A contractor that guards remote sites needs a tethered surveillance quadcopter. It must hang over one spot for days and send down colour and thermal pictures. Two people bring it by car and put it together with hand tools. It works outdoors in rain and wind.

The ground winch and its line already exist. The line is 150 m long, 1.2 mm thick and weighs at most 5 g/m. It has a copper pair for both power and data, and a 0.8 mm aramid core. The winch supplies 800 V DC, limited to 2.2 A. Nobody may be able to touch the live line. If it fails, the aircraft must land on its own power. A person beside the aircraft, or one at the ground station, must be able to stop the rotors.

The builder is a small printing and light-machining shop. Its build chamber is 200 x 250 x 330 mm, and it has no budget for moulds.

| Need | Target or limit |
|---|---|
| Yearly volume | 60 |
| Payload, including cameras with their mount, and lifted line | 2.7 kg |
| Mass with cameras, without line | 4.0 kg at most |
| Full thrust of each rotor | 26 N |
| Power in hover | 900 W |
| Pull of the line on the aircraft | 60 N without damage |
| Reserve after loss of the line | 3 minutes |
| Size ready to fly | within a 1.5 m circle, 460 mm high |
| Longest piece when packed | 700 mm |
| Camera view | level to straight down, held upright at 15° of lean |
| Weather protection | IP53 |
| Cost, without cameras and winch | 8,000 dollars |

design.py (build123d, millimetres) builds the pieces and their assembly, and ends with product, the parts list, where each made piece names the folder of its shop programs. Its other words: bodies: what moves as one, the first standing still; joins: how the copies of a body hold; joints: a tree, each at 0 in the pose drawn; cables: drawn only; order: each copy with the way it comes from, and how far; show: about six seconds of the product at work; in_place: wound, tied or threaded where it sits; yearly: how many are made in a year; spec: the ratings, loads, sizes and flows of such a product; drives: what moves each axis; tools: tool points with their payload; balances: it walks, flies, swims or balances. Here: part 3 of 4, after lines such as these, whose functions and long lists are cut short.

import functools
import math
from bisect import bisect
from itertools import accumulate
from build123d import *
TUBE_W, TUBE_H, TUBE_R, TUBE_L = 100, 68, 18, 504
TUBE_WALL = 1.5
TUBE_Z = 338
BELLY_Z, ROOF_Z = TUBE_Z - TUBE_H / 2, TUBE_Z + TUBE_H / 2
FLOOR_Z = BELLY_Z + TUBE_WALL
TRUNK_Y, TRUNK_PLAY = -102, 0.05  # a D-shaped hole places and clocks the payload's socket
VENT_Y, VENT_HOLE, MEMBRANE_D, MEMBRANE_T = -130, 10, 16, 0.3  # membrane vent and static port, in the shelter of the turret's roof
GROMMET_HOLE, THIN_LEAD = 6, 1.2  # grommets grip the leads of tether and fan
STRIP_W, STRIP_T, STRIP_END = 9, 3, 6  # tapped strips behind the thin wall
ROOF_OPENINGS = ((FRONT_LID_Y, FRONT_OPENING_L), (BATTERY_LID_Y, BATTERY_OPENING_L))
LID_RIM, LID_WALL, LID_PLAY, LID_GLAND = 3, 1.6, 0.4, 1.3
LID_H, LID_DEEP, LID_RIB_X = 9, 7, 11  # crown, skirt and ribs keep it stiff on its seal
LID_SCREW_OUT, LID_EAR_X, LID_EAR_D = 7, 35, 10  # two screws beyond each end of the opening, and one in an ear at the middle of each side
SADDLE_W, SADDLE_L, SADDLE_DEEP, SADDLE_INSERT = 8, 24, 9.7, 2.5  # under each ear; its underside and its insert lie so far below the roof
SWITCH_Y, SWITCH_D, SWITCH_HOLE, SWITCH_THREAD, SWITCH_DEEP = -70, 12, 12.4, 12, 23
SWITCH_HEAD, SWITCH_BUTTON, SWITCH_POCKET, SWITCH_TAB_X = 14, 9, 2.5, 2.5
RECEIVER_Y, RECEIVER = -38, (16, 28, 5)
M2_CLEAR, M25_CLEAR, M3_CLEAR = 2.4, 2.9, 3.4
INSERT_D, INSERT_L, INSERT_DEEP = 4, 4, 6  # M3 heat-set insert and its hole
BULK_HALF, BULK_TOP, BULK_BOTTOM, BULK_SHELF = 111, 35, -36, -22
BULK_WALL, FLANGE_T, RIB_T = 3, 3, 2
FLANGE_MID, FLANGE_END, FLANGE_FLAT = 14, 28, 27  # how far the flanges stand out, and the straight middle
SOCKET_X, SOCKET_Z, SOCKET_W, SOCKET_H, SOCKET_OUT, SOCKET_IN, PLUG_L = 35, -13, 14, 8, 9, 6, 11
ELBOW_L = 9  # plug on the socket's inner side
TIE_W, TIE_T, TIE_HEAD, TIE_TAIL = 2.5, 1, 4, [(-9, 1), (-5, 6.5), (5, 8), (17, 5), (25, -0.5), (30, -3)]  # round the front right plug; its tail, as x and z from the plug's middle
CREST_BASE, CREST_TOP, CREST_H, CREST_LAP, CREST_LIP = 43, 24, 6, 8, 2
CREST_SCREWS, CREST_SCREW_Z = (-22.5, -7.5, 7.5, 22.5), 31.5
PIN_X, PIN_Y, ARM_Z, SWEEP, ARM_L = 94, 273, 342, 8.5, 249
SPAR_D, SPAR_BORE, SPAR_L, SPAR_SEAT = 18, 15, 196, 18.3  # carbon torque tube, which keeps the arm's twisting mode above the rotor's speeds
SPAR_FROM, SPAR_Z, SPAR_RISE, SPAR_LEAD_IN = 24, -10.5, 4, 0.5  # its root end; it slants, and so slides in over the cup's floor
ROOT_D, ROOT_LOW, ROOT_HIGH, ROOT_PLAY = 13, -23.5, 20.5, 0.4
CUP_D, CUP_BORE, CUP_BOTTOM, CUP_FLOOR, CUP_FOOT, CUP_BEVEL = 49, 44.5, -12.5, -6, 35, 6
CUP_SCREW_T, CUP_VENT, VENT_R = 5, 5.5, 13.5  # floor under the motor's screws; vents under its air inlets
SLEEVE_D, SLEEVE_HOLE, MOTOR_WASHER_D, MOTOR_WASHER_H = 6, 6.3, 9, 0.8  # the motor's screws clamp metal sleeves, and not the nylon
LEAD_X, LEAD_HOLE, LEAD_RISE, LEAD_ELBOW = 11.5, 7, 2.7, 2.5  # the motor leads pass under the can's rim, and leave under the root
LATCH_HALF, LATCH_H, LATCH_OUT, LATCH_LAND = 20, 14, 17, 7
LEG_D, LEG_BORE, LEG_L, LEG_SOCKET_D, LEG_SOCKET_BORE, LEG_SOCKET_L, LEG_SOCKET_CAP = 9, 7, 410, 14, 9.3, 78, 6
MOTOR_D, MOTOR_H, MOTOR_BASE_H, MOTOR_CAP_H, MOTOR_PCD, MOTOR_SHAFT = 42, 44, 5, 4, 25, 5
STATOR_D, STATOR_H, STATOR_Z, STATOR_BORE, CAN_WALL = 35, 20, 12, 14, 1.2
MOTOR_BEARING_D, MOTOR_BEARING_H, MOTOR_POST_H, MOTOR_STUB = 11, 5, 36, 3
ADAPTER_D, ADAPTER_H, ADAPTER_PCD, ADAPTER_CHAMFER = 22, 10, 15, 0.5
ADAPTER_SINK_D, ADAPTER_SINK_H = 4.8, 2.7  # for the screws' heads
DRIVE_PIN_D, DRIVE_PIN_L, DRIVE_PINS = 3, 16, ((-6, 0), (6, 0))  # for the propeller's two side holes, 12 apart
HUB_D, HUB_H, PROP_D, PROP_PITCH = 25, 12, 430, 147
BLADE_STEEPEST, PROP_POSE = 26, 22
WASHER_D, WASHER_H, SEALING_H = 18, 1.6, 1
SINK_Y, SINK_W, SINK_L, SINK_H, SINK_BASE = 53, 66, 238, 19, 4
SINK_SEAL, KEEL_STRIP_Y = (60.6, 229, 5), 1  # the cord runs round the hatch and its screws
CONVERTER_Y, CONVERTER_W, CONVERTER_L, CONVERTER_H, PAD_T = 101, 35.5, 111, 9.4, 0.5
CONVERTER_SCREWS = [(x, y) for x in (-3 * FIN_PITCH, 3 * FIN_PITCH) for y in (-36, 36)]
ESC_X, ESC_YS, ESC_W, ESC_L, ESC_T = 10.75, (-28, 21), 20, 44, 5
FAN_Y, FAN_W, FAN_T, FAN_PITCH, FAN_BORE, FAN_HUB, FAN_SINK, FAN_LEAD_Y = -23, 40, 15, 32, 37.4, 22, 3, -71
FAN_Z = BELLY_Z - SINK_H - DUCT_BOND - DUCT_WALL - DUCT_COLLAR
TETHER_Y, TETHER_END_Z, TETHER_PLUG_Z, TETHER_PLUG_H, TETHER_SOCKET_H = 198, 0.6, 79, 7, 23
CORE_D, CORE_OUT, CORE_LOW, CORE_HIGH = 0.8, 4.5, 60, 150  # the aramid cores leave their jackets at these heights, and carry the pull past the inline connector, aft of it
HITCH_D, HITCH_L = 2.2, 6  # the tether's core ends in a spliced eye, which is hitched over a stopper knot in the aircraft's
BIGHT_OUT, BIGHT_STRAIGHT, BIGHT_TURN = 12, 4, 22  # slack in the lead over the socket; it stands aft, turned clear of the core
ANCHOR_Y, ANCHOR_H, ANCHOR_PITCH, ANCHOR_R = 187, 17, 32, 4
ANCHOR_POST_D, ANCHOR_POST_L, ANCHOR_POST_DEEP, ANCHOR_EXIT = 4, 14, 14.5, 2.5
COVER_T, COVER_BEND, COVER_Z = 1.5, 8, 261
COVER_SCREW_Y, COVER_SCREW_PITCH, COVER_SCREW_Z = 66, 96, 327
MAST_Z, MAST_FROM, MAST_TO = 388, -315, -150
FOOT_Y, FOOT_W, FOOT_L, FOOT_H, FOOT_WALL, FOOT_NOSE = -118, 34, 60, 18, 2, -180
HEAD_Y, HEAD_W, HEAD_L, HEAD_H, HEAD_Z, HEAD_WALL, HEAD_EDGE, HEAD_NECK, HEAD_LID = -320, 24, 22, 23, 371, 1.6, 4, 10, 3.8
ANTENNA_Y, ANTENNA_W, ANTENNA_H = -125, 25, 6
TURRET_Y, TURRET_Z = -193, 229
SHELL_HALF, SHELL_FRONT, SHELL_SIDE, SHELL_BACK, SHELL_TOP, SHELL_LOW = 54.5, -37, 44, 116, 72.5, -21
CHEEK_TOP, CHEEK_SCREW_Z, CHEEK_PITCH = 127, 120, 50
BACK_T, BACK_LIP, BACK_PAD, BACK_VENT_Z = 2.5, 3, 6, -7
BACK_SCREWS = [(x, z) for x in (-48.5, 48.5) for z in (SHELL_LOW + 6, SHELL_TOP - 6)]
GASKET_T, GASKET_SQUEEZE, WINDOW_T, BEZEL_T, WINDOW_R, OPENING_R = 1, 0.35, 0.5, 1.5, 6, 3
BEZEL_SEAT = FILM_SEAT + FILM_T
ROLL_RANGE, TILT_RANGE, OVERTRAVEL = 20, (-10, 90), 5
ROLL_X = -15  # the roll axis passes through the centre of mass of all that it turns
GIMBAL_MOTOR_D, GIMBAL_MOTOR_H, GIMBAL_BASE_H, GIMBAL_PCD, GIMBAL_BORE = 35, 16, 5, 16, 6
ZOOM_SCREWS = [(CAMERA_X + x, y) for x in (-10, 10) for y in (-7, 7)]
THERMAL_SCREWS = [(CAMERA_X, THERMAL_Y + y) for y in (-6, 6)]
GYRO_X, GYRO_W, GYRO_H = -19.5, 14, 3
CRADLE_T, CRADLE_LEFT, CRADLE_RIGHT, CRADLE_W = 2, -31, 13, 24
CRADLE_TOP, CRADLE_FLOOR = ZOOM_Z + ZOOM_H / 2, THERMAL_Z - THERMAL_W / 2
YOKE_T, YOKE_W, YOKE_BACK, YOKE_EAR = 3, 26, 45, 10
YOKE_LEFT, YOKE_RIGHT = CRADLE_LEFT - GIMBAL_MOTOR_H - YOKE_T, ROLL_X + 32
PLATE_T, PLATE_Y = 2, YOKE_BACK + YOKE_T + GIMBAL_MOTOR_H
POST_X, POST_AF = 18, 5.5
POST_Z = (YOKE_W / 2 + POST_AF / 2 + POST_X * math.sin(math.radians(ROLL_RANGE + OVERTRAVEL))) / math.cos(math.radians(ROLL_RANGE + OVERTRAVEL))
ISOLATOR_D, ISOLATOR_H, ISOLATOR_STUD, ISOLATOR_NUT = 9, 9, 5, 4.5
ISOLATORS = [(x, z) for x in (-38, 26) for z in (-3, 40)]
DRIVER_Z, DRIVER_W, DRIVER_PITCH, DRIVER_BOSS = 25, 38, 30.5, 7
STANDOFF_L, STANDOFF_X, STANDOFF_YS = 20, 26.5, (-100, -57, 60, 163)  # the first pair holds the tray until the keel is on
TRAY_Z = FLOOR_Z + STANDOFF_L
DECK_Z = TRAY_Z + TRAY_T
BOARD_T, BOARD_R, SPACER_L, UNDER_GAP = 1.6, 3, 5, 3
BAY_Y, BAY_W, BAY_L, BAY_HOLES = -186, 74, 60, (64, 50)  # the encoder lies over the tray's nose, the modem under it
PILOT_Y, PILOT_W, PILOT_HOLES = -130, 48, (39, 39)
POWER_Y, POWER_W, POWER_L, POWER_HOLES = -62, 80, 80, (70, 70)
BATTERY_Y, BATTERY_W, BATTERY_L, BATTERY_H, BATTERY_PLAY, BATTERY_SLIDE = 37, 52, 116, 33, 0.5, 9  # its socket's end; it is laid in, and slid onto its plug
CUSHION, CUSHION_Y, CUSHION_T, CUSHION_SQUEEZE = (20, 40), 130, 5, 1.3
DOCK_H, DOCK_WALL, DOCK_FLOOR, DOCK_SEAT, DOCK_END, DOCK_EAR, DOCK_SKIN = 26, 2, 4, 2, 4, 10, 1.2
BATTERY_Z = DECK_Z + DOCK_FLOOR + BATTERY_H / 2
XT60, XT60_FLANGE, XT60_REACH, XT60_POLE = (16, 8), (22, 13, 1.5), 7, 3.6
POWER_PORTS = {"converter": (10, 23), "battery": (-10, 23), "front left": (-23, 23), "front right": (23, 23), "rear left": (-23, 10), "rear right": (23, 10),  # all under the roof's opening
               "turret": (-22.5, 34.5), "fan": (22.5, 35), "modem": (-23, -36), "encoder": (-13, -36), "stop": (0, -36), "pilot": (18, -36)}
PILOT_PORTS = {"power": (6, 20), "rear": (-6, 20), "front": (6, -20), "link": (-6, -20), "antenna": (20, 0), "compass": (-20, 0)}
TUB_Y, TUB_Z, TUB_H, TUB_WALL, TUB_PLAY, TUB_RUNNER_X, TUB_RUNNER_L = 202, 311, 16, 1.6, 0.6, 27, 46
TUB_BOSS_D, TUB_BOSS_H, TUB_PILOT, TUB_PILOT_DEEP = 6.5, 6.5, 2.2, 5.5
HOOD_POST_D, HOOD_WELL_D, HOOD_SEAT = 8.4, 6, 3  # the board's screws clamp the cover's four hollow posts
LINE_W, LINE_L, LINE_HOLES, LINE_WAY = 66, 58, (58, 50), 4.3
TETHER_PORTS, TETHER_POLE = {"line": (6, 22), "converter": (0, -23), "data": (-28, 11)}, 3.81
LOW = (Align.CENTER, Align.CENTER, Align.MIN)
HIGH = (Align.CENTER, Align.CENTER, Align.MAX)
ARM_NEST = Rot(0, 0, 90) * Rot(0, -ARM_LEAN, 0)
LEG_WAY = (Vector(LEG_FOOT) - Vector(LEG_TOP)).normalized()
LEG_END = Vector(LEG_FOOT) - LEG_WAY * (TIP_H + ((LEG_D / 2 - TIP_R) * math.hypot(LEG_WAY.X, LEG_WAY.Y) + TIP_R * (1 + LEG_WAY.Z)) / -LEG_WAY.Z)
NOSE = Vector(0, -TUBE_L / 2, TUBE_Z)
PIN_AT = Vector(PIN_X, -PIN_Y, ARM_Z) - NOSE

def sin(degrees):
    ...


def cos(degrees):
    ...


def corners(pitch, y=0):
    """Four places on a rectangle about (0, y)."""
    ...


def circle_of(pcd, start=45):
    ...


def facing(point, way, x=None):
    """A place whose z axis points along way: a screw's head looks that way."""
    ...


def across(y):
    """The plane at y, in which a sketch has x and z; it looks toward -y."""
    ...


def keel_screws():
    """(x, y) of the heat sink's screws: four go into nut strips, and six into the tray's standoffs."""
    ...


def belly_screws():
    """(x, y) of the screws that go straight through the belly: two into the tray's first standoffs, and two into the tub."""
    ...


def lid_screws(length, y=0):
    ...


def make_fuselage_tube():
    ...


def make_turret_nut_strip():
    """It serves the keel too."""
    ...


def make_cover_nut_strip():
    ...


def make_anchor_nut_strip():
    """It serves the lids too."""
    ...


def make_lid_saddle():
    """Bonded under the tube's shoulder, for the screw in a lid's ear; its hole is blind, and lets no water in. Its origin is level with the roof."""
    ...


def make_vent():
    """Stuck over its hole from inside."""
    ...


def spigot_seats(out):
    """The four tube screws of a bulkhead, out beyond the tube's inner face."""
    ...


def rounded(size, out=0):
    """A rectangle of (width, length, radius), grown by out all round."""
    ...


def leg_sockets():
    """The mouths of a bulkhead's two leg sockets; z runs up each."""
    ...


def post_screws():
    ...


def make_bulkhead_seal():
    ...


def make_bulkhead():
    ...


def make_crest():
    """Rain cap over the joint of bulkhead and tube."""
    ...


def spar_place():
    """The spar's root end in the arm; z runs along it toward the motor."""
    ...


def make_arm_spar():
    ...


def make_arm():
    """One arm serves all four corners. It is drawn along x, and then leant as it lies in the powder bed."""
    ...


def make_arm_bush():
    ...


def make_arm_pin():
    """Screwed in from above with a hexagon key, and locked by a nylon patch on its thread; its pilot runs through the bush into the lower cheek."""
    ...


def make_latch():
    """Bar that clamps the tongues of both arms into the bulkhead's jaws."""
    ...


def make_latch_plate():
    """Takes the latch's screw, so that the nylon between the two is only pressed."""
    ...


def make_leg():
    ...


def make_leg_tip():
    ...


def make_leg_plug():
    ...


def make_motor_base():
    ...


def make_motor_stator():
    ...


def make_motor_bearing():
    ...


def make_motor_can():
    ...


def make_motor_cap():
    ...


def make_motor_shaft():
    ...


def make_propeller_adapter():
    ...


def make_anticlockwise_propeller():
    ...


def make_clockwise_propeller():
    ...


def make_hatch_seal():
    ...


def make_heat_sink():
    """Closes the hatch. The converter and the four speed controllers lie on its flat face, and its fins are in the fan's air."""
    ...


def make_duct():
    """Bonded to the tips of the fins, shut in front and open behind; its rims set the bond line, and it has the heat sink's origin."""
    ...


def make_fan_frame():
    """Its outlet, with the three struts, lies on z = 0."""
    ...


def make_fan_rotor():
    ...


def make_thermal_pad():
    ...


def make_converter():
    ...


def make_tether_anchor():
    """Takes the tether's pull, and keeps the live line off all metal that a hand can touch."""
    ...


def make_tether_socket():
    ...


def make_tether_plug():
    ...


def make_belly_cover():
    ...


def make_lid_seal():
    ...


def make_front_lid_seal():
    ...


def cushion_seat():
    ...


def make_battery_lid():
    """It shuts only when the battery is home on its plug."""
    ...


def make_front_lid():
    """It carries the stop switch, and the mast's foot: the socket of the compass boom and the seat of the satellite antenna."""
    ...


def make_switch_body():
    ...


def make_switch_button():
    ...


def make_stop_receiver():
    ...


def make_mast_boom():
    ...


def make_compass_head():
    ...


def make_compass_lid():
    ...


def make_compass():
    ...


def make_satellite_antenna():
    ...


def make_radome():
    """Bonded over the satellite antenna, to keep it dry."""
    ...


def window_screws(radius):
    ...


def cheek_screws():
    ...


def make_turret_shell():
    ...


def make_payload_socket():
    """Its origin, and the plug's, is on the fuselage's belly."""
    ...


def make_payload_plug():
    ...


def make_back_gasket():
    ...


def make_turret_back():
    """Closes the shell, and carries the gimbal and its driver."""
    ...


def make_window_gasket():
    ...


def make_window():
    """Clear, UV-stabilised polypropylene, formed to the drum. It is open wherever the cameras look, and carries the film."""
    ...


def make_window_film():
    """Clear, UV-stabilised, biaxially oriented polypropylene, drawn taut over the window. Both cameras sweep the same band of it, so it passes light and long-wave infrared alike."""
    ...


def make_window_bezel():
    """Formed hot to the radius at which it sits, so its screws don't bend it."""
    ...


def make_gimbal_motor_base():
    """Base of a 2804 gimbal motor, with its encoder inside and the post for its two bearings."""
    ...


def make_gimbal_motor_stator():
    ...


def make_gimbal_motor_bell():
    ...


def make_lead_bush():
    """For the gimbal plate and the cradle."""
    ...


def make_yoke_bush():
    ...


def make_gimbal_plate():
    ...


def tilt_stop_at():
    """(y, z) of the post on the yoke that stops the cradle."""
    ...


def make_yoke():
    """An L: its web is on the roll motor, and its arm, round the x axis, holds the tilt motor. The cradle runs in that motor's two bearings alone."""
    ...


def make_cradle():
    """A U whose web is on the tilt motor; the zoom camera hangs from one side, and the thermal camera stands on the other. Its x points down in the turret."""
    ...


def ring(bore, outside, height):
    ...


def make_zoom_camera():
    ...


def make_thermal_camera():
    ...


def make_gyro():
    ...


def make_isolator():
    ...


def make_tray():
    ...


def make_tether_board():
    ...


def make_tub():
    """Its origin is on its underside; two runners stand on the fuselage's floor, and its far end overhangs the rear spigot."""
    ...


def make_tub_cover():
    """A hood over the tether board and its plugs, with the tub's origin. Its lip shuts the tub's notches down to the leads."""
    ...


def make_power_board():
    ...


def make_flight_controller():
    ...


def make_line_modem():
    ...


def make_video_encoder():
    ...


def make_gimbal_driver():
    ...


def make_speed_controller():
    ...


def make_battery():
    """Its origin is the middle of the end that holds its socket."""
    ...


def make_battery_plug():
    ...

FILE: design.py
def make_battery_dock():
    """Open trough into which the battery is laid from above, and along whose floor it slides onto its plug; it has the battery's origin."""
    half, low, length = BATTERY_W / 2 + BATTERY_PLAY, -BATTERY_H / 2, BATTERY_L + BATTERY_SLIDE + BATTERY_PLAY
    deck, screws = low - DOCK_FLOOR, [(s * STANDOFF_X, y - BATTERY_Y) for y in STANDOFF_YS[2:] for s in (-1, 1)]
    with BuildPart() as dock:
        with Locations((0, -DOCK_END, deck)):
            Box(2 * (half + DOCK_WALL), DOCK_END + length + DOCK_WALL, DOCK_FLOOR + DOCK_H, align=(Align.CENTER, Align.MIN, Align.MIN))
        with Locations((0, 0, low)):
            Box(2 * half, length, DOCK_H, align=(Align.CENTER, Align.MIN, Align.MIN), mode=Mode.SUBTRACT)
        chamfer(dock.faces().sort_by(Axis.Z)[-1].inner_wires()[0].edges(), 1)
        with Locations(*[(x, y, deck) for x, y in screws]):  # ears, with the screws' heads sunk under the floor
            Cylinder(DOCK_EAR / 2, DOCK_FLOOR + DOCK_H, align=LOW)
            Cylinder(M3_CLEAR / 2, DOCK_SEAT, align=LOW, mode=Mode.SUBTRACT)
            with Locations((0, 0, DOCK_SEAT)):
                Cylinder(3.3, DOCK_FLOOR + DOCK_H, align=LOW, mode=Mode.SUBTRACT)
        with Locations((0, 0, low)):
            Box(2 * half, length, DOCK_H, align=(Align.CENTER, Align.MIN, Align.MIN), mode=Mode.SUBTRACT)
        with BuildSketch():  # pocket in the floor, whose skin shuts off the converter and its leads
            with Locations((0, length / 2)):
                RectangleRounded(BATTERY_W - 16, length - 24, 5)
        extrude(amount=deck + DOCK_SKIN, mode=Mode.SUBTRACT)
        with BuildSketch(Plane.YZ):  # windows in the sides
            with Locations((length / 2 + 12, low + DOCK_H / 2)):
                RectangleRounded(length - 50, DOCK_H - 12, 5)
        extrude(amount=BATTERY_W, both=True, mode=Mode.SUBTRACT)
        for (width, height), depth in ((XT60, DOCK_END), (XT60_FLANGE[:2], XT60_FLANGE[2])):
            with BuildSketch(Plane.XZ):
                RectangleRounded(width + 0.6, height + 0.6, 1.8)
            extrude(amount=depth, mode=Mode.SUBTRACT)
    return dock.part


def make_battery_cushion():
    """Under the lid; it holds the battery down in its dock."""
    with BuildPart() as cushion:
        with BuildSketch():
            RectangleRounded(*CUSHION, 3)
        extrude(amount=CUSHION_T)
    return cushion.part


# ---------------------------------------------------------------- standard parts

def make_phase_socket():
    with BuildPart() as socket:
        with BuildSketch(across(SOCKET_IN)):
            RectangleRounded(SOCKET_W, SOCKET_H, 1)
        extrude(amount=SOCKET_IN + SOCKET_OUT)
        with BuildSketch(across(-BULK_WALL)):
            RectangleRounded(SOCKET_W + 3, SOCKET_H + 3, 2)
        extrude(amount=1.5)
        with BuildSketch(across(-SOCKET_OUT)):
            with GridLocations(4, 0, 3, 1):
                Circle(1)
        extrude(amount=-SOCKET_OUT - SOCKET_IN, mode=Mode.SUBTRACT)  # three contacts, right through
    return socket.part


def make_phase_plug():
    with BuildPart() as plug:
        with BuildSketch(across(-SOCKET_OUT)):
            RectangleRounded(SOCKET_W, SOCKET_H + 2, 2.5)
        extrude(amount=PLUG_L)
        with BuildSketch(across(-SOCKET_OUT - PLUG_L)):
            RectangleRounded(SOCKET_W - 2, SOCKET_H - 1, 1.5)
        extrude(amount=-2, mode=Mode.SUBTRACT)
        with BuildSketch(across(-SOCKET_OUT)):
            with GridLocations(4, 0, 3, 1):
                Circle(1)
        extrude(amount=-6)
    return plug.part


def make_cable_tie():
    """Drawn tight round the end of a phase plug, whose origin it has."""
    plug = (SOCKET_W, SOCKET_H + 2, 2.5)
    with BuildPart() as tie:
        with BuildSketch(across(-SOCKET_OUT - PLUG_L)):
            with BuildLine():
                Spline(*TIE_TAIL)
            trace(line_width=TIE_T)
            add(rounded(plug, TIE_T))
            with Locations((-SOCKET_W / 2, 0)):
                Rectangle(TIE_HEAD, TIE_HEAD, align=(Align.MAX, Align.CENTER))
            add(rounded(plug), mode=Mode.SUBTRACT)
        extrude(amount=TIE_W, dir=(0, 1, 0))
    return tie.part


def make_elbow_plug():
    """Its leads leave upward."""
    with BuildPart() as plug:
        with BuildSketch(across(SOCKET_IN)):
            RectangleRounded(SOCKET_W, SOCKET_H + 2, 1.5)
        extrude(amount=-ELBOW_L)
        with BuildSketch(across(SOCKET_IN)):
            with GridLocations(4, 0, 3, 1):
                Circle(1)
        extrude(amount=6)
    return plug.part


def make_grommet():
    flange_d, flange_t, bore, membrane = 9, 1.5, 4, 0.5
    with BuildPart() as part:
        with Locations((0, 0, flange_t / 2), (0, 0, -TUBE_WALL - flange_t / 2)):
            Cylinder(flange_d / 2, flange_t)
        fillet(part.edges(), 0.4 * flange_t)
        Cylinder(GROMMET_HOLE / 2, TUBE_WALL, align=HIGH)
        Cylinder(bore / 2, 12, mode=Mode.SUBTRACT)
        Cylinder(bore / 2, membrane, align=HIGH)
        Cylinder(THIN_LEAD / 2, 12, mode=Mode.SUBTRACT)
    return part.part

def make_standoff():
    with BuildPart() as standoff:
        Cylinder(0.59 * POST_AF, STANDOFF_L, align=LOW)
        chamfer(standoff.edges().filter_by(GeomType.CIRCLE), 0.08 * POST_AF)
        with BuildSketch():
            RegularPolygon(POST_AF / 2, 6, major_radius=False, rotation=30)
        extrude(amount=STANDOFF_L, mode=Mode.INTERSECT)
        Cylinder(3 / 2, STANDOFF_L, align=LOW, mode=Mode.SUBTRACT)  # M3
    return standoff.part


HEADS = {"ISO4762": {2: (3.8, 2, 1.5), 2.5: (4.5, 2.5, 2), 3: (5.5, 3, 2.5)}, "ISO7380": {2.5: (4.7, 1.4, 1.5), 3: (5.7, 1.65, 2)}, "TAPPING": {2.2: (4.2, 1.8, 1.4), 2.9: (5.6, 2.4, 2)}}  # across, high, key


@functools.cache
def screw(name):
    """A screw by its standard name, such as ISO7380 M3x8."""
    standard, size = name.split()
    d, length = map(float, size.lstrip("M").split("x"))
    head, height, key = HEADS[standard][d]
    with BuildPart() as part:
        Cylinder(head / 2, height, align=LOW)
        fillet(part.edges().group_by(Axis.Z)[-1], 0.2 if standard == "ISO4762" else 0.75 * height)
        Cylinder(d / 2, length, align=HIGH)
        with BuildSketch(Plane.XY.offset(height)):
            RegularPolygon(key / 2, 6, major_radius=False)
        extrude(amount=-0.6 * height, mode=Mode.SUBTRACT)
    return part.part


def hexagon(d, flats, height, collar=0):
    """A nut; collar is the ring of a lock nut."""
    with BuildPart() as part:
        with BuildSketch():
            RegularPolygon(flats / 2, 6, major_radius=False)
        extrude(amount=height)
        if collar:
            Cylinder(0.47 * flats, height + collar, align=LOW)
            chamfer(part.edges().group_by(Axis.Z)[-1], 0.7)
        Cylinder(d / 2, height + collar, align=LOW, mode=Mode.SUBTRACT)
    return part.part


def make_insert():
    with BuildPart() as insert:
        Cylinder(INSERT_D / 2, INSERT_L, align=HIGH)
        Cylinder(3 / 2, INSERT_L, align=HIGH, mode=Mode.SUBTRACT)
    return insert.part


def dowel(d, length):
    with BuildPart() as pin:
        Cylinder(d / 2, length, align=LOW)
        chamfer(pin.edges().filter_by(GeomType.CIRCLE), 0.1 * d)
    return pin.part


# ---------------------------------------------------------------- places

UP, DOWN, FORWARD, AFT = (0, 0, 1), (0, 0, -1), (0, -1, 0), (0, 1, 0)
ENDS = [Pos(NOSE), Rot(0, 0, 180) * Pos(NOSE)]  # front, rear
CORNERS = ("front left", "front right", "rear right", "rear left")  # left and right as seen from ahead
ARMS = [end * Pos(s * PIN_X, PIN_AT.Y, PIN_AT.Z) * Rot(0, 0, turn) for end in ENDS for s, turn in ((-1, 180 + SWEEP), (1, -SWEEP))]
MOTORS = [arm * Pos(ARM_L, 0, CUP_FLOOR) for arm in ARMS]
ROTORS = [Pos(motor.position) * Rot(0, 0, PROP_POSE) for motor in MOTORS]
HUBS = [rotor * Pos(0, 0, MOTOR_H + ADAPTER_H) for rotor in ROTORS]
PINS = [end * Pos(s * PIN_X, PIN_AT.Y, BULK_TOP) for end in ENDS for s in (-1, 1)]
SOCKETS = [end * Pos(s * SOCKET_X, 0, SOCKET_Z) for end in ENDS for s in (-1, 1)]
LEGS = [Rot(0, 0, turn) * facing((s * LEG_END.X, LEG_END.Y, LEG_END.Z), (-s * LEG_WAY.X, -LEG_WAY.Y, -LEG_WAY.Z)) for turn in (0, 180) for s in (-1, 1)]
LEG_HEADS = [end * socket * Pos(0, 0, LEG_SOCKET_L + LEG_SOCKET_CAP) for end in ENDS for socket in leg_sockets()]
STANDOFFS = [(s * STANDOFF_X, y) for y in STANDOFF_YS for s in (-1, 1)]
KEEL = Pos(0, SINK_Y, BELLY_Z)
CONTROLLERS = [Pos(s * ESC_X, y, BELLY_Z) * Rot(0, 0, turn) for y, turn, sides in zip(ESC_YS, (0, 180), ((-1, 1), (1, -1))) for s in sides]
FAN = facing((0, FAN_Y, FAN_Z), DOWN, (1, 0, 0))
FAN_SEATS = [FAN * Pos(x, y) for x, y in corners((FAN_PITCH, FAN_PITCH))]
LIDS = [Pos(0, y, ROOF_Z) for y, _ in ROOF_OPENINGS]
LID_SEATS = [Pos(*hole, ROOF_Z + LID_RIM) for y, length in ROOF_OPENINGS for hole in lid_screws(length, y)]
SADDLES = [place * Rot(0, 0, turn) * Pos(LID_EAR_X) for place in LIDS for turn in (180, 0)]
SWITCH = Pos(0, SWITCH_Y, ROOF_Z + LID_H)
DOCK = Pos(0, BATTERY_Y, BATTERY_Z)
BAY_BOLTS, DECK_BOLTS, PILOT_MOUNTS = corners(BAY_HOLES, BAY_Y), corners(POWER_HOLES, POWER_Y), corners(PILOT_HOLES, PILOT_Y)
UNDER_Z, OVER_Z, PILOT_Z = TRAY_Z - UNDER_GAP, DECK_Z + SPACER_L, DECK_Z + ISOLATOR_H
TETHER_BOARD = Pos(0, TUB_Y, TUB_Z + TUB_BOSS_H)
TURRET = Pos(0, TURRET_Y, TURRET_Z)
ROLL_MOTOR = TURRET * facing((ROLL_X, PLATE_Y, 0), FORWARD, (1, 0, 0))
TILT_MOTOR = TURRET * facing((YOKE_LEFT + YOKE_T, 0, 0), (1, 0, 0), AFT)
ISOLATOR_SEATS = [TURRET * facing((x, PLATE_Y + PLATE_T + ISOLATOR_H, z), FORWARD) for x, z in ISOLATORS]
DRIVER_SEATS = [TURRET * facing((x, SHELL_BACK - DRIVER_BOSS, z), FORWARD) for x, z in corners((DRIVER_PITCH, DRIVER_PITCH), DRIVER_Z)]
MOTOR_FACES = [motor * facing((0, 0, z), way, (1, 0, 0)) for motor, z, way in (  # the far side of each sheet that a gimbal motor is screwed to
    (ROLL_MOTOR, -PLATE_T, DOWN), (ROLL_MOTOR, GIMBAL_MOTOR_H + YOKE_T, UP), (TILT_MOTOR, -YOKE_T, DOWN), (TILT_MOTOR, GIMBAL_MOTOR_H + CRADLE_T, UP))]
BACK_SEATS = [TURRET * facing((x, SHELL_BACK, z), AFT) for x, z in BACK_SCREWS]


def in_wall(y, z):
    """On the inside of both side walls, lying along the tube."""
    return [facing((s * (TUBE_W / 2 - TUBE_WALL), y, z), (-s, 0, 0), AFT) for s in (-1, 1)]


def on_motor_face(k):
    return [MOTOR_FACES[k] * Pos(x, y) for x, y in circle_of(GIMBAL_PCD, 0)]


if __name__ == "__main__":
    tube, bulkhead, crest, arm, latch = make_fuselage_tube(), make_bulkhead(), make_crest(), make_arm(), make_latch()
    bush, pin, latch_plate, leg, leg_tip, leg_plug = make_arm_bush(), make_arm_pin(), make_latch_plate(), make_leg(), make_leg_tip(), make_leg_plug()
    turret_strip, cover_strip, anchor_strip, insert = make_turret_nut_strip(), make_cover_nut_strip(), make_anchor_nut_strip(), make_insert()
    base, stator, bearing, can, cap, shaft = make_motor_base(), make_motor_stator(), make_motor_bearing(), make_motor_can(), make_motor_cap(), make_motor_shaft()
    adapter, drive_pin, clockwise, anticlockwise = make_propeller_adapter(), dowel(DRIVE_PIN_D, DRIVE_PIN_L), make_clockwise_propeller(), make_anticlockwise_propeller()
    socket, plug, elbow, controller = make_phase_socket(), make_phase_plug(), make_elbow_plug(), make_speed_controller()
    gimbal_base, gimbal_stator, gimbal_bell = make_gimbal_motor_base(), make_gimbal_motor_stator(), make_gimbal_motor_bell()
    isolator, lead_bush, yoke_bush, standoff, grommet, seal = make_isolator(), make_lead_bush(), make_yoke_bush(), make_standoff(), make_grommet(), make_bulkhead_seal()
    spar, saddle, vent = make_arm_spar(), make_lid_saddle(), make_vent()
    nut, lock_nut, propeller_nut = hexagon(3, 5.5, 2.4), hexagon(3, 5.5, 2.4, 1.6), hexagon(6, 10, 5.2, 1.8)
    washer, sealing_washer, propeller_washer = ring(3.2, MOTOR_WASHER_D, MOTOR_WASHER_H), ring(3.6, 7.5, SEALING_H), ring(6.4, WASHER_D, WASHER_H)
    spacer, short_spacer, sleeve = ring(3.2, 6, SPACER_L), ring(3.2, 6, UNDER_GAP), ring(3.2, SLEEVE_D, CUP_SCREW_T)

    assembly = Compound(children=[
        Pos(0, 0, TUBE_Z) * tube,  # Fuselage tube-1
        *[place * turret_strip for place in in_wall(TURRET_Y + sum(cheek_screws()) / 2, TURRET_Z + CHEEK_SCREW_Z)],  # Turret nut strip
        *[place * cover_strip for place in in_wall(COVER_SCREW_Y, COVER_SCREW_Z)],  # Cover nut strip
        Pos(0, ANCHOR_Y, FLOOR_Z) * anchor_strip,  # Anchor nut strip-1
        *[Pos(s * STANDOFF_X, KEEL_STRIP_Y, FLOOR_Z) * Rot(0, 0, 90) * turret_strip for s in (-1, 1)],  # Keel nut strip
        *[Pos(0, y + s * (length / 2 + LID_SCREW_OUT), ROOF_Z - TUBE_WALL - STRIP_T) * anchor_strip for y, length in ROOF_OPENINGS for s in (-1, 1)],  # Lid nut strip
        *[place * saddle for place in SADDLES],  # Lid saddle
        *[place * Pos(0, 0, -SADDLE_INSERT) * insert for place in SADDLES],  # Saddle insert
        Pos(0, VENT_Y, FLOOR_Z) * vent,  # Fuselage vent-1
        *[facing((x, y, BELLY_Z), DOWN) * screw("ISO7380 M3x5") for x, y in belly_screws()],  # Belly screw
        Pos(0, TRUNK_Y, BELLY_Z) * make_payload_socket(),  # Payload socket-1
        Pos(0, FAN_LEAD_Y, FLOOR_Z) * grommet,  # Fan grommet-1
        Pos(0, TETHER_Y, FLOOR_Z) * grommet,  # Tether grommet-1
        *[end * bulkhead for end in ENDS],  # Bulkhead
        *[end * seal for end in ENDS],  # Bulkhead seal
        *[end * seat * insert for end in ENDS for seat in spigot_seats(0)],  # Spigot insert
        *[end * seat * screw("ISO7380 M3x6") for end in ENDS for seat in spigot_seats(TUBE_WALL)],  # Tube screw
        *[end * crest for end in ENDS],  # Crest
        *[end * facing((x, -FLANGE_MID - CREST_LIP, CREST_SCREW_Z), FORWARD) * screw("TAPPING 2.2x6.5") for end in ENDS for x in CREST_SCREWS],  # Crest screw
        *[end * Pos(0, 0, PIN_AT.Z) * latch for end in ENDS],  # Latch
        *[end * facing((0, 0, PIN_AT.Z), AFT, (1, 0, 0)) * latch_plate for end in ENDS],  # Latch plate
        *[end * facing((0, -LATCH_OUT, PIN_AT.Z), FORWARD) * screw("ISO7380 M3x20") for end in ENDS],  # Latch screw
        *[end * seat * screw("TAPPING 2.2x4.5") for end in ENDS for seat in post_screws()],  # Post screw
        *[place * socket for place in SOCKETS],  # Phase socket
        *[place * plug for place in SOCKETS],  # Phase plug
        *[place * elbow for place in SOCKETS],  # Elbow plug
        SOCKETS[1] * make_cable_tie(),  # Cable tie-1
        *[place * ARM_NEST.inverse() * arm for place in ARMS],  # Arm
        *[place * spar_place() * spar for place in ARMS],  # Arm spar
        *[place * Pos(0, 0, ROOT_LOW) * bush for place in ARMS],  # Arm bush
        *[place * pin for place in PINS],  # Arm pin
        *[place * leg for place in LEGS],  # Leg
        *[place * leg_tip for place in LEGS],  # Leg tip
        *[place * Pos(0, 0, LEG_L) * leg_plug for place in LEGS],  # Leg plug
        *[place * screw("ISO7380 M3x20") for place in LEG_HEADS],  # Leg screw

        *[place * base for place in MOTORS],  # Motor base
        *[place * Pos(0, 0, STATOR_Z) * stator for place in MOTORS],  # Motor stator
        *[place * Pos(0, 0, z) * bearing for place in MOTORS for z in (0, MOTOR_POST_H - MOTOR_BEARING_H)],  # Motor bearing
        *[place * can for place in ROTORS],  # Motor can
        *[place * cap for place in ROTORS],  # Motor cap
        *[place * shaft for place in ROTORS],  # Motor shaft
        *[place * Pos(x, y, -CUP_SCREW_T) * sleeve for place in MOTORS for x, y in circle_of(MOTOR_PCD)],  # Motor sleeve
        *[place * facing((x, y, -CUP_SCREW_T), DOWN) * washer for place in MOTORS for x, y in circle_of(MOTOR_PCD)],  # Motor washer
        *[place * facing((x, y, -CUP_SCREW_T - MOTOR_WASHER_H), DOWN) * screw("ISO7380 M3x10") for place in MOTORS for x, y in circle_of(MOTOR_PCD)],  # Motor screw
        *[place * Pos(0, 0, MOTOR_H) * adapter for place in ROTORS],  # Propeller adapter
        *[hub * Pos(x, y, -ADAPTER_SINK_H) * screw("ISO4762 M2.5x12") for hub in HUBS for x, y in circle_of(ADAPTER_PCD)],  # Adapter screw
        *[hub * Pos(x, y, -ADAPTER_H) * drive_pin for hub in HUBS for x, y in DRIVE_PINS],  # Drive pin
        *[hub * clockwise for hub in HUBS[0::2]],  # Clockwise propeller
        *[hub * anticlockwise for hub in HUBS[1::2]],  # Anticlockwise propeller
        *[hub * Pos(0, 0, HUB_H) * propeller_washer for hub in HUBS],  # Propeller washer
        *[hub * Pos(0, 0, HUB_H + WASHER_H) * propeller_nut for hub in HUBS],  # Propeller nut

        KEEL * make_heat_sink(),  # Heat sink-1
        KEEL * make_hatch_seal(),  # Hatch seal-1
        Pos(0, CONVERTER_Y, BELLY_Z) * make_thermal_pad(),  # Thermal pad-1
        Pos(0, CONVERTER_Y, BELLY_Z + PAD_T) * make_converter(),  # Converter-1
        *[Pos(x, CONVERTER_Y + y, BELLY_Z + PAD_T + CONVERTER_H) * screw("ISO4762 M3x14") for x, y in CONVERTER_SCREWS],  # Converter screw
        *[place * controller for place in CONTROLLERS],  # Speed controller
        KEEL * make_duct(),  # Duct-1
        *[seat * insert for seat in FAN_SEATS],  # Duct insert
        FAN * make_fan_frame(),  # Fan frame-1
        FAN * make_fan_rotor(),  # Fan rotor-1
        *[seat * Pos(0, 0, FAN_T - FAN_SINK) * screw("ISO7380 M3x16") for seat in FAN_SEATS],  # Fan screw
        *[facing((x, y, BELLY_Z - SINK_BASE), DOWN) * sealing_washer for x, y in keel_screws()],  # Sink washer
        *[facing((x, y, BELLY_Z - SINK_BASE - SEALING_H), DOWN) * screw("ISO7380 M3x10") for x, y in keel_screws()],  # Heat sink screw
        Pos(0, TUB_Y, TUB_Z) * make_tub(),  # Tub-1
        TETHER_BOARD * make_tether_board(),  # Tether board-1
        Pos(0, TUB_Y, TUB_Z) * make_tub_cover(),  # Tub cover-1
        *[facing((x, y, FLOOR_Z), DOWN) * insert for x, y in belly_screws()[2:]],  # Tub insert
        *[TETHER_BOARD * Pos(x, y, BOARD_T + HOOD_SEAT) * screw("TAPPING 2.9x9.5") for x, y in corners(LINE_HOLES)],  # Tub screw
        Pos(0, ANCHOR_Y, BELLY_Z) * make_tether_anchor(),  # Tether anchor-1
        Pos(0, ANCHOR_Y, BELLY_Z - ANCHOR_POST_DEEP) * dowel(ANCHOR_POST_D, ANCHOR_POST_L),  # Anchor post-1
        *[facing((s * ANCHOR_PITCH / 2, ANCHOR_Y, BELLY_Z - ANCHOR_H), DOWN) * screw("ISO4762 M3x22") for s in (-1, 1)],  # Anchor screw
        Pos(0, TETHER_Y, TETHER_PLUG_Z) * make_tether_socket(),  # Tether socket-1
        Pos(0, TETHER_Y, TETHER_PLUG_Z) * make_tether_plug(),  # Tether plug-1
        make_belly_cover(),  # Belly cover-1
        *[facing((s * (TUBE_W / 2 + COVER_T), COVER_SCREW_Y + k * COVER_SCREW_PITCH / 2, COVER_SCREW_Z), (s, 0, 0)) * screw("ISO7380 M3x6") for s in (-1, 1) for k in (-1, 1)],  # Cover screw

        Pos(0, 0, TRAY_Z) * make_tray(),  # Tray-1
        *[Pos(x, y, FLOOR_Z) * standoff for x, y in STANDOFFS],  # Tray standoff
        *[Pos(x, y, DECK_Z) * screw("ISO7380 M3x8") for x, y in STANDOFFS[:4]],  # Tray screw
        *[Pos(x, y, DECK_Z + DOCK_SEAT) * screw("ISO7380 M3x10") for x, y in STANDOFFS[4:]],  # Dock screw
        Pos(0, BAY_Y, UNDER_Z) * Rot(0, 180, 0) * make_line_modem(),  # Line modem-1
        Pos(0, BAY_Y, OVER_Z) * make_video_encoder(),  # Video encoder-1
        *[Pos(x, y, OVER_Z + BOARD_T) * screw("ISO7380 M3x20") for x, y in BAY_BOLTS],  # Bay bolt
        *[Pos(x, y, UNDER_Z) * short_spacer for x, y in BAY_BOLTS],  # Bay spacer
        *[facing((x, y, UNDER_Z - BOARD_T), DOWN) * lock_nut for x, y in BAY_BOLTS],  # Bay nut
        Pos(0, POWER_Y, OVER_Z) * make_power_board(),  # Power board-1
        *[Pos(x, y, OVER_Z + BOARD_T) * screw("ISO7380 M3x14") for x, y in DECK_BOLTS],  # Deck bolt
        *[Pos(x, y, DECK_Z) * spacer for x, y in BAY_BOLTS + DECK_BOLTS],  # Deck spacer
        *[facing((x, y, TRAY_Z), DOWN) * lock_nut for x, y in DECK_BOLTS],  # Deck nut
        *[facing((x, y, TRAY_Z), DOWN) * nut for x, y in PILOT_MOUNTS],  # Isolator nut
        *[Pos(x, y, DECK_Z) * isolator for x, y in PILOT_MOUNTS],  # Controller isolator
        Pos(0, PILOT_Y, PILOT_Z) * make_flight_controller(),  # Flight controller-1
        *[Pos(x, y, PILOT_Z + BOARD_T) * screw("ISO7380 M3x5") for x, y in PILOT_MOUNTS],  # Controller screw
        DOCK * make_battery_dock(),  # Battery dock-1
        DOCK * make_battery_plug(),  # Battery plug-1
        DOCK * make_battery(),  # Battery-1

        LIDS[0] * make_front_lid(),  # Front lid-1
        LIDS[1] * make_battery_lid(),  # Battery lid-1
        Pos(0, CUSHION_Y, cushion_seat() - CUSHION_T) * make_battery_cushion(),  # Battery cushion-1
        LIDS[0] * make_front_lid_seal(),  # Front lid seal-1
        LIDS[1] * make_lid_seal(),  # Lid seal-1
        *[seat * sealing_washer for seat in LID_SEATS],  # Lid washer
        *[seat * Pos(0, 0, SEALING_H) * screw("ISO7380 M3x10") for seat in LID_SEATS],  # Lid screw
        SWITCH * make_switch_body(),  # Stop switch-1
        SWITCH * make_switch_button(),  # Stop button-1
        SWITCH * Pos(0, 0, -LID_WALL - 3) * hexagon(SWITCH_D, SWITCH_HEAD, 3),  # Switch nut-1
        Pos(0, RECEIVER_Y, ROOF_Z + LID_H - LID_WALL) * make_stop_receiver(),  # Stop receiver-1
        facing((0, MAST_TO, MAST_Z), FORWARD) * make_mast_boom(),  # Mast boom-1
        Pos(0, HEAD_Y, HEAD_Z) * make_compass_head(),  # Compass head-1
        Pos(0, HEAD_Y, HEAD_Z) * make_compass_lid(),  # Compass lid-1
        Pos(0, HEAD_Y, HEAD_Z + 1.5) * make_compass(),  # Compass-1
        Pos(0, ANTENNA_Y, ROOF_Z + FOOT_H) * make_satellite_antenna(),  # Satellite antenna-1
        Pos(0, ANTENNA_Y, ROOF_Z + FOOT_H) * make_radome(),  # Radome-1

        TURRET * make_turret_shell(),  # Turret shell-1
        Pos(0, TRUNK_Y, BELLY_Z) * make_payload_plug(),  # Payload plug-1
        *[TURRET * facing((s * SHELL_HALF, y, CHEEK_SCREW_Z), (s, 0, 0)) * screw("ISO7380 M3x10") for s in (-1, 1) for y in cheek_screws()],  # Turret screw
        TURRET * make_window_gasket(),  # Window gasket-1
        TURRET * make_window(),  # Window-1
        TURRET * make_window_film(),  # Window film-1
        TURRET * make_window_bezel(),  # Window bezel-1
        *[TURRET * place * screw("TAPPING 2.2x6.5") for place in window_screws(BEZEL_SEAT + BEZEL_T)],  # Window screw
        TURRET * make_turret_back(),  # Turret back-1
        TURRET * across(SHELL_BACK + GASKET_T - GASKET_SQUEEZE).location * make_back_gasket(),  # Back gasket-1
        TURRET * facing((0, SHELL_BACK, BACK_VENT_Z), FORWARD) * vent,  # Turret vent-1
        *[seat * insert for seat in BACK_SEATS],  # Shell insert
        *[seat * Pos(0, 0, BACK_T) * screw("ISO7380 M3x6") for seat in BACK_SEATS],  # Back screw
        *[seat * insert for seat in ISOLATOR_SEATS + DRIVER_SEATS],  # Back insert
        TURRET * Pos(0, 0, DRIVER_Z) * across(SHELL_BACK - DRIVER_BOSS).location * make_gimbal_driver(),  # Gimbal driver-1
        *[seat * Pos(0, 0, BOARD_T) * screw("ISO7380 M3x6") for seat in DRIVER_SEATS],  # Driver screw
        *[seat * isolator for seat in ISOLATOR_SEATS],  # Gimbal isolator
        TURRET * across(PLATE_Y + PLATE_T).location * make_gimbal_plate(),  # Gimbal plate-1
        *[seat * Pos(0, 0, ISOLATOR_H + PLATE_T) * screw("ISO7380 M3x6") for seat in ISOLATOR_SEATS],  # Plate screw
        *[TURRET * facing((ROLL_X + s * POST_X, PLATE_Y, POST_Z), FORWARD, (-s * sin(ROLL_RANGE + OVERTRAVEL), 0, cos(ROLL_RANGE + OVERTRAVEL))) * standoff for s in (-1, 1)],  # Roll stop
        *[TURRET * facing((ROLL_X + s * POST_X, PLATE_Y + PLATE_T, POST_Z), AFT) * screw("ISO7380 M3x8") for s in (-1, 1)],  # Roll stop screw
        *[motor * gimbal_base for motor in (ROLL_MOTOR, TILT_MOTOR)],  # Gimbal motor base
        *[motor * Pos(0, 0, GIMBAL_BASE_H + 1.5) * gimbal_stator for motor in (ROLL_MOTOR, TILT_MOTOR)],  # Gimbal motor stator
        *[motor * gimbal_bell for motor in (ROLL_MOTOR, TILT_MOTOR)],  # Gimbal motor bell
        *[place * screw("ISO7380 M2.5x5") for place in on_motor_face(0)],  # Roll motor screw
        TURRET * Rot(90, 0, 0) * make_yoke(),  # Yoke-1
        *[place * screw("ISO7380 M2.5x6") for place in on_motor_face(1)],  # Yoke screw
        *[place * screw("ISO7380 M2.5x6") for place in on_motor_face(2)],  # Tilt motor screw
        TURRET * facing((YOKE_LEFT + YOKE_T, *tilt_stop_at()), (1, 0, 0), (0, sin(TILT_RANGE[0] - OVERTRAVEL), cos(TILT_RANGE[0] - OVERTRAVEL))) * standoff,  # Tilt stop-1
        TURRET * facing((YOKE_LEFT, *tilt_stop_at()), (-1, 0, 0)) * screw("ISO7380 M3x8"),  # Tilt stop screw-1
        TURRET * Pos(CRADLE_LEFT) * Rot(0, 90, 0) * make_cradle(),  # Cradle-1
        *[place * screw("ISO7380 M2.5x5") for place in on_motor_face(3)],  # Cradle screw
        *[place * lead_bush for place in MOTOR_FACES[::3]],  # Lead bush
        *[place * yoke_bush for place in MOTOR_FACES[1:3]],  # Yoke bush
        TURRET * make_zoom_camera(),  # Zoom camera-1
        *[TURRET * Pos(x, y, CRADLE_TOP + CRADLE_T) * screw("ISO4762 M2x5") for x, y in ZOOM_SCREWS],  # Zoom camera screw
        TURRET * make_thermal_camera(),  # Thermal camera-1
        TURRET * Pos(GYRO_X, 0, CRADLE_FLOOR) * make_gyro(),  # Gyro-1
        *[TURRET * facing((x, y, CRADLE_FLOOR - CRADLE_T), DOWN) * screw("ISO4762 M2x5") for x, y in THERMAL_SCREWS],  # Thermal camera screw
    ])


# ---------------------------------------------------------------- wiring

def lead(d, finish, points, bodies=None):
    """A cable along straight runs between the points, with round bends."""
    points, bodies = [Vector(p) for p in points], bodies or ["frame"] * len(points)
    runs = [b - a for a, b in zip(points, points[1:])]
    half = [0, *(math.tan(math.radians(a.get_angle(b)) / 2) for a, b in zip(runs, runs[1:])), 0]
    fits = [0.98 * run.length / max(a + b, 0.01) for run, a, b in zip(runs, half, half[1:])]
    through = [(bodies[0], points[0], runs[0])]
    for k in range(1, len(points) - 1):
        back = min(4.5 * d, fits[k - 1], fits[k]) * half[k]
        through += [(bodies[k], points[k] - runs[k - 1].normalized() * back, runs[k - 1]), (bodies[k], points[k] + runs[k].normalized() * back, runs[k])]
    through.append((bodies[-1], points[-1], runs[-1]))
    return {"d": d, "finish": finish, "through": [[body, list(p), list(way.normalized())] for body, p, way in through]}


def at(place, *point):
    return (place * Pos(*point)).position


PHASE_D, PHASE_LAY, PHASE_COLOURS = 2.2, 42, ("#3f7fd0 plastic", "white plastic", "black plastic")
SLEEVED = (6, 2, 2, 2)  # each motor's leads wear black sleeves for so many steps before the plug
MAIN_D, FEED_D, PLUG_REACH = 3.6, 2.2, 41  # 12 and 18 AWG; the leads of a lying XT60 pair run straight so far behind its pins
SIGNAL_REACH = 11  # the lead of an XT60i's middle contact ends inside the plug, so far behind its pins
LOOPS = [  # x, y and z of each motor's lead between the bulkhead's channel and its plug
    [(99, -286, 305), (80, -288, 303), (56, -289, 304), (41, -287, 314)], [(99, -289, 299), (86, -292, 291), (68, -292, 289), (51, -291, 298), (39, -288, 313)],
    [(98, -287, 304), (78, -289, 301), (54, -289, 299), (39, -288, 311)], [(98, -287, 304), (78, -289, 301), (54, -289, 299), (39, -288, 311)]]

def motor_leads(k):
    """Three twisted phases from motor k through its arm's spar to its plug; their contacts pass the arm's ways, and then snap into the plug."""
    side, turn = (-1, 1)[k % 2], Rot(0, 0, 180 * (k // 2))
    in_spar = [at(ARMS[k] * spar_place(), 0, -below, along) for along, below in ((SPAR_L, 4.2), (SPAR_L - 25, 1), (SPAR_L - 70, 0), (60, 0), (20, 0), (0, 0))]
    inside = [at(ARMS[k], ARM_L - MOTOR_D / 2 + 1, 0, CUP_FLOOR + LEAD_RISE), *in_spar, at(ARMS[k], LEAD_X + LEAD_ELBOW, 0, SPAR_Z - 4), at(ARMS[k], LEAD_X, 0, ROOT_LOW)]
    out = [(PIN_X + LEAD_X - 1, -PIN_Y - 5.5, ARM_Z - 30.5), *LOOPS[k], (SOCKET_X, NOSE.Y - SOCKET_OUT - PLUG_L - 7, TUBE_Z + SOCKET_Z - 1.5), (SOCKET_X, NOSE.Y - SOCKET_OUT - PLUG_L + 2, TUBE_Z + SOCKET_Z)]
    path = Edge.make_spline(inside + [at(turn, side * x, y, z) for x, y, z in out], [(inside[1] - inside[0]).normalized(), at(turn, *AFT)], scale=False)
    steps = round(path.length / 7)
    spots, ways = [path.position_at(i / steps) for i in range(steps + 1)], [path.tangent_at(i / steps) for i in range(steps + 1)]
    normals = list(accumulate(ways, lambda n, way: (n - way * n.dot(way)).normalized(), initial=Vector(UP)))[1:]
    cables = []
    for phase, colour in enumerate(PHASE_COLOURS):
        angles = [120 * phase + 360 * path.length * i / steps / PHASE_LAY for i in range(steps + 1)]
        points = [p + (n * cos(a) + way.cross(n) * sin(a)) * 0.6 * PHASE_D for p, way, n, a in zip(spots, ways, normals, angles)]
        leads = [ways[0], *((b - a).normalized() for a, b in zip(points, points[2:])), ways[-1]]
        through = [["frame", list(p), list(way)] for p, way in zip(points, leads)]
        cables += [{"d": PHASE_D, "finish": colour, "through": through[:-SLEEVED[k]]}, {"d": PHASE_D, "finish": "black rubber", "through": through[-SLEEVED[k] - 1:]}]
    return cables


def power_port(name, dx=0, dy=0):
    return Vector(POWER_PORTS[name][0] + dx, POWER_Y + POWER_PORTS[name][1] + dy, OVER_Z + BOARD_T)


def pilot_port(name, dx=0):
    return Vector(PILOT_PORTS[name][0] + dx, PILOT_Y + PILOT_PORTS[name][1], PILOT_Z + BOARD_T)


def tether_port(name, dx=0):
    return at(TETHER_BOARD, TETHER_PORTS[name][0] + dx, TETHER_PORTS[name][1], BOARD_T)


def arch(start, z, end, *via):
    """From start straight up or down to z, across by the points via, and straight on to end."""
    return [start, *[(x, y, z) for x, y in ((start.X, start.Y), *via, (end.X, end.Y))], end]


def controller_leads(k):
    """From speed controller k: its supply and its signal come up through the tray's well, under the front opening, and its phases run along the floor to the bulkhead."""
    side, end, rear = (-1, 1, 1, -1)[k], (-1, 1)[k // 2], k // 2
    pad = lambda x, y: Vector(side * (ESC_X + x), ESC_YS[rear] - end * y, BELLY_Z + ESC_T)
    under = TRAY_Z - 7.5
    rise = lambda start, z=under: [start, (start.X, start.Y, z)]
    cables = []
    for n, (colour, y, dy) in enumerate((("black plastic", 17.5, 2.5), ("red plastic", 20.5, -2.5))):
        start, port = pad(0, 38 - y if rear else y), power_port(CORNERS[k], dy=dy)
        cables.append(lead(FEED_D, colour, rise(start, under - 3) + arch(Vector(port.X, start.Y, TRAY_Z - 1), ROOF_Z - 17 + 2.4 * (2 * rear + n), port)))
    start = pad(0, 14.5)
    signal = pilot_port("rear" if rear else "front", side)
    cables.append(lead(THIN_LEAD, "white plastic", rise(start) + arch(Vector(side * 20, start.Y, under + 6), PILOT_Z + 15 + 2 * rear, signal, (side * 12, POWER_Y + 30), (side * 12, PILOT_Y + 38))))
    for n, colour in enumerate(PHASE_COLOURS):  # the loop before the plug lets the bulkhead be held 100 mm off the tube
        start, lane, plug = pad(6.5, -8 - 5 * n), side * (42.4 - 2.4 * n), side * (SOCKET_X + 2.4 - 2.4 * n)
        run = [(lane, start.Y, under), (lane, start.Y + end * 40, under), (lane, start.Y + end * 70, under - 5)]
        loop = [(lane, end * y, z) for y, z in ((222, under - 5), (222, ROOF_Z - 27), (174, ROOF_Z - 27), (174, ROOF_Z - 12), (200, ROOF_Z - 12))]
        elbow = [(plug, end * (TUBE_L / 2 - SOCKET_IN - ELBOW_L / 2), z) for z in (ROOF_Z - 12, TUBE_Z + SOCKET_Z + SOCKET_H / 2 + 1)]
        cables.append(lead(PHASE_D, colour, rise(start) + run + loop + elbow))
    return cables


def in_turret(*points):
    return [at(TURRET, *p) for p in points]


def strain_relief(lead_finish, onward):
    """The aramid runs from the ground, past the inline connector and on to the anchor's post. The lead from the socket hangs slack beside it, and goes on by the points onward."""
    def aside(out, z, turn=0):
        return -out * sin(turn), TETHER_Y + out * cos(turn), z

    aramid, plug_top, tie_z = "yellow plastic", TETHER_PLUG_Z + TETHER_PLUG_H + TETHER_SOCKET_H, BELLY_Z - 4
    hitch_z, low, high = (TETHER_PLUG_Z + plug_top) / 2, plug_top + BIGHT_STRAIGHT, CORE_HIGH - BIGHT_STRAIGHT
    bight = [aside(0, plug_top), aside(0, low), aside(BIGHT_OUT, low + BIGHT_OUT, BIGHT_TURN), aside(BIGHT_OUT, high - BIGHT_OUT, BIGHT_TURN), aside(0, high)]
    return [
        lead(THIN_LEAD, lead_finish, bight + onward),
        lead(CORE_D, aramid, [aside(0, TETHER_END_Z), aside(0, CORE_LOW), aside(CORE_OUT, TETHER_PLUG_Z), aside(CORE_OUT, hitch_z)]),  # the tether's core
        lead(HITCH_D, aramid, [aside(CORE_OUT, hitch_z + s * HITCH_L / 2) for s in (-1, 1)]),
        lead(CORE_D, aramid, [aside(CORE_OUT, hitch_z), aside(CORE_OUT, plug_top), aside(0, CORE_HIGH), aside(0, tie_z), (0, ANCHOR_Y + ANCHOR_POST_D / 2, tie_z)])]  # the aircraft's, tied to the post
